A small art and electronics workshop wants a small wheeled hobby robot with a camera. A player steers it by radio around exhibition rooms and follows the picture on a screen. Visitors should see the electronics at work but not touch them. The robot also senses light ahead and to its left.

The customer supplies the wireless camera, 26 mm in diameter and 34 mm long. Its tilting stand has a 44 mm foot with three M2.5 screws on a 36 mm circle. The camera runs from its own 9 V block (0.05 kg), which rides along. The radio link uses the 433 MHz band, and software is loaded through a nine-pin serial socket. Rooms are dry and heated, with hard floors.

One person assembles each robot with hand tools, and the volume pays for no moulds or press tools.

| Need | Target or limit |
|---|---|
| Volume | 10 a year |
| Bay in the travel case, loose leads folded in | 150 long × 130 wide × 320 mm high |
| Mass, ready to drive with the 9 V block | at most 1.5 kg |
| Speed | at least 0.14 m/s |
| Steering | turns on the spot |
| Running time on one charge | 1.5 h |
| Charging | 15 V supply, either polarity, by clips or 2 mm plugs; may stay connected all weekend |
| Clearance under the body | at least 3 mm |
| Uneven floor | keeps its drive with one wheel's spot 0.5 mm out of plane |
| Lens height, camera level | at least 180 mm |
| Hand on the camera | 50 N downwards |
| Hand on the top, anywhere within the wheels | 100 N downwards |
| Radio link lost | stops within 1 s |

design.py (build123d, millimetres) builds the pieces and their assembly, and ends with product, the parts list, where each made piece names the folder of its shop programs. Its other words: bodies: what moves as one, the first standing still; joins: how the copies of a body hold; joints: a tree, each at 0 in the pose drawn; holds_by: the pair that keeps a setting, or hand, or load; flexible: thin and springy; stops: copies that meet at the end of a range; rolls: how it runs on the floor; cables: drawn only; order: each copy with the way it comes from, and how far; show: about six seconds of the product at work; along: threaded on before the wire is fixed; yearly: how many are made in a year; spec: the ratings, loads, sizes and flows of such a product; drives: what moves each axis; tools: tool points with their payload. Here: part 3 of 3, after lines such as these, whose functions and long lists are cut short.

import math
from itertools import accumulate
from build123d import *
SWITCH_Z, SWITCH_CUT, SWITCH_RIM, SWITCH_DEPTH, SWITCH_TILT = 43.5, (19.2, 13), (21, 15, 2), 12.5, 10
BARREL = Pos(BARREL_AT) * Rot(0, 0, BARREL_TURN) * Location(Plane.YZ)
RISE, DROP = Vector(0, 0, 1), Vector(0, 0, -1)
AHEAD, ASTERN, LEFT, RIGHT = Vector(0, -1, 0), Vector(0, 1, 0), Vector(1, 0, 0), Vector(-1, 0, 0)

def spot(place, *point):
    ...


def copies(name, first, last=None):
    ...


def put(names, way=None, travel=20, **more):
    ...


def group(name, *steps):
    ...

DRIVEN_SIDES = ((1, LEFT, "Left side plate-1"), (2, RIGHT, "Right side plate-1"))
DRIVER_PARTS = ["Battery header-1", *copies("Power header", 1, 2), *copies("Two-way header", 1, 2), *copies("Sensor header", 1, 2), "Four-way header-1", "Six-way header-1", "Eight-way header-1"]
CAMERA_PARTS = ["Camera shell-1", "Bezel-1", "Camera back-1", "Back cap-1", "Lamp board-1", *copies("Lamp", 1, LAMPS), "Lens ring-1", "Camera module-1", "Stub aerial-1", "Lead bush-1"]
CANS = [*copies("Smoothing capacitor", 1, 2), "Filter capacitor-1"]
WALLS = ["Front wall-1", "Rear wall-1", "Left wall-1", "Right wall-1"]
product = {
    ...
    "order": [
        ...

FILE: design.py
        # The boards go on one by one, screwed from above, and each loom is plugged once its board is in place
        put(copies("Standoff", 1, 4), RISE),
        group("driver", put("Driver board-1"), put(DRIVER_PARTS + copies("Relay", 1, 5), RISE), *[put([f"Trimmer-{k}", f"Trimmer rotor-{k}"], RISE) for k in (1, 2, 3, 4)],
              put(copies("Long post", 1, 5), RISE), put(copies("Post screw", 1, 5), DROP)),
        put("@driver", RISE), put(copies("Board screw", 1, 4), RISE), put([*copies("Power plug", 1, 2), "Battery plug-1"], RISE),
        group("controller", put("Controller board-1"), put(["Ribbon header-1", *copies("Socket strip", 1, 2)], RISE), put("Eight-way header-2", DROP), put("Eight-way plug-2", DROP),
              put(copies("Long post", 6, 7), RISE), put(copies("Post screw", 6, 7), DROP)),
        put("@controller", RISE, 30), put(["Stacking post-1", *copies("Short post", 1, 4)], RISE),
        put(["Eight-way plug-1", "Four-way plug-1", "Ribbon plug-1"], RISE), put("Two-way plug-1", path=[[0, 0, 9], [-15, 0, 0]]),
        group("radio", put("Radio board-1"), put(["Ribbon header-2", "Aerial socket-1"], RISE),
              put(["Serial socket shell-1", "Serial socket insert-1"], RISE), put(["Radio module-1", "Radio module chips-1"], RISE)),
        put("@radio", RISE),
        group("power", put("Power board-1"), put([*CANS, "Three-way header-1"], RISE), put("Three-way header-2", DROP)),
        put("@power", RISE), put(copies("Post screw", 8, 14), RISE),
        put("Ribbon plug-2", RISE), put("Two-way plug-2", path=[[0, 0, 9], [0, 15, 0]]), put("Six-way plug-1", path=[[0, 0, 9], [-15, 0, 0]]), put("Three-way plug-2", DROP),
        *[step for k, out, _ in DRIVEN_SIDES for step in (
            group(f"wheel {k}", put(f"Hub-{k}"), put(f"Tyre-{k}", out)), put(f"@wheel {k}", out), put(f"Grub screw-{k}", DROP, 15),
            put(f"Idler-{k}", out), put(f"Axle washer-{k}", out), put(f"Axle screw-{k}", out))],
        group("cover", put("Lid-1"), put(WALLS[2:], DROP), put(WALLS[:2], DROP, 110), put("Rim insert-1", RIGHT, 10), put("Rim insert-2", LEFT, 10),
              *[step for k, inward in ((1, ASTERN), (2, RIGHT)) for step in (put(f"Sensor tube-{k}", inward, 8), put(f"Phototransistor-{k}", inward, 22))],
              put(["Stand-1", "Camera lug-1", "Pivot screw-1"], RISE), put(copies("Foot screw", 1, 3), RISE), put(copies("Foot washer", 1, 3), DROP), put(copies("Foot nut", 1, 3), DROP),
              put("Cable tie-1", in_place="tied")),
        # The sensors' leads and the red leads belong to the cover, and are long enough to be plugged while it is held clear of the boards
        put([*copies("Sensor plug", 1, 2), "Three-way plug-1"], RISE),
        put("@cover", RISE, 110),
        put(copies("Ferrule", 1, 2), AHEAD),
        put("Rim screw-1", LEFT), put("Rim screw-2", RIGHT),
        put("Lock nut-1", RISE), put(CAMERA_PARTS, RISE),
        group("aerial", put("Aerial wire-1"), put("Aerial sleeve-1", DROP, 135)),
        put("@aerial", RISE, 45),
        put(["Regulator-1", *copies("Regulator end", 1, 2)], AHEAD),
        put("Barrel socket-1", ASTERN), put("Barrel plug-1", spot(BARREL, 0, 0, 1) - BARREL.position),
        put("Twist tie-1", in_place="tied"), put("Lead tag-1", RISE),
        put(["Battery clip-1", "Battery clip snaps-1"], RISE),
    ],
    "show": [
        {"move": {"main switch": 2 * SWITCH_TILT}, "seconds": 0.4},
        {"light": True, "seconds": 0.3},
        {"move": {"roll": 240}, "seconds": 1.6},
        {"move": {"camera tilt": 25}, "seconds": 0.7},
        {"move": {"camera tilt": -25}, "seconds": 1},
        {"move": {"camera tilt": 0}, "seconds": 0.5},
        {"move": {"roll": 0}, "seconds": 1.6},
    ],
    "spec": {"grams": 1200, "volts": 7.2, "watts": 6, "run_hours": 1.5,
             "loads": [{"on": "Bezel-1", "newtons": 50, "way": [0, 0, -1]}, {"on": "Lid-1", "newtons": 100, "way": [0, 0, -1]}]},  # a hand on the camera, and on the lid
}
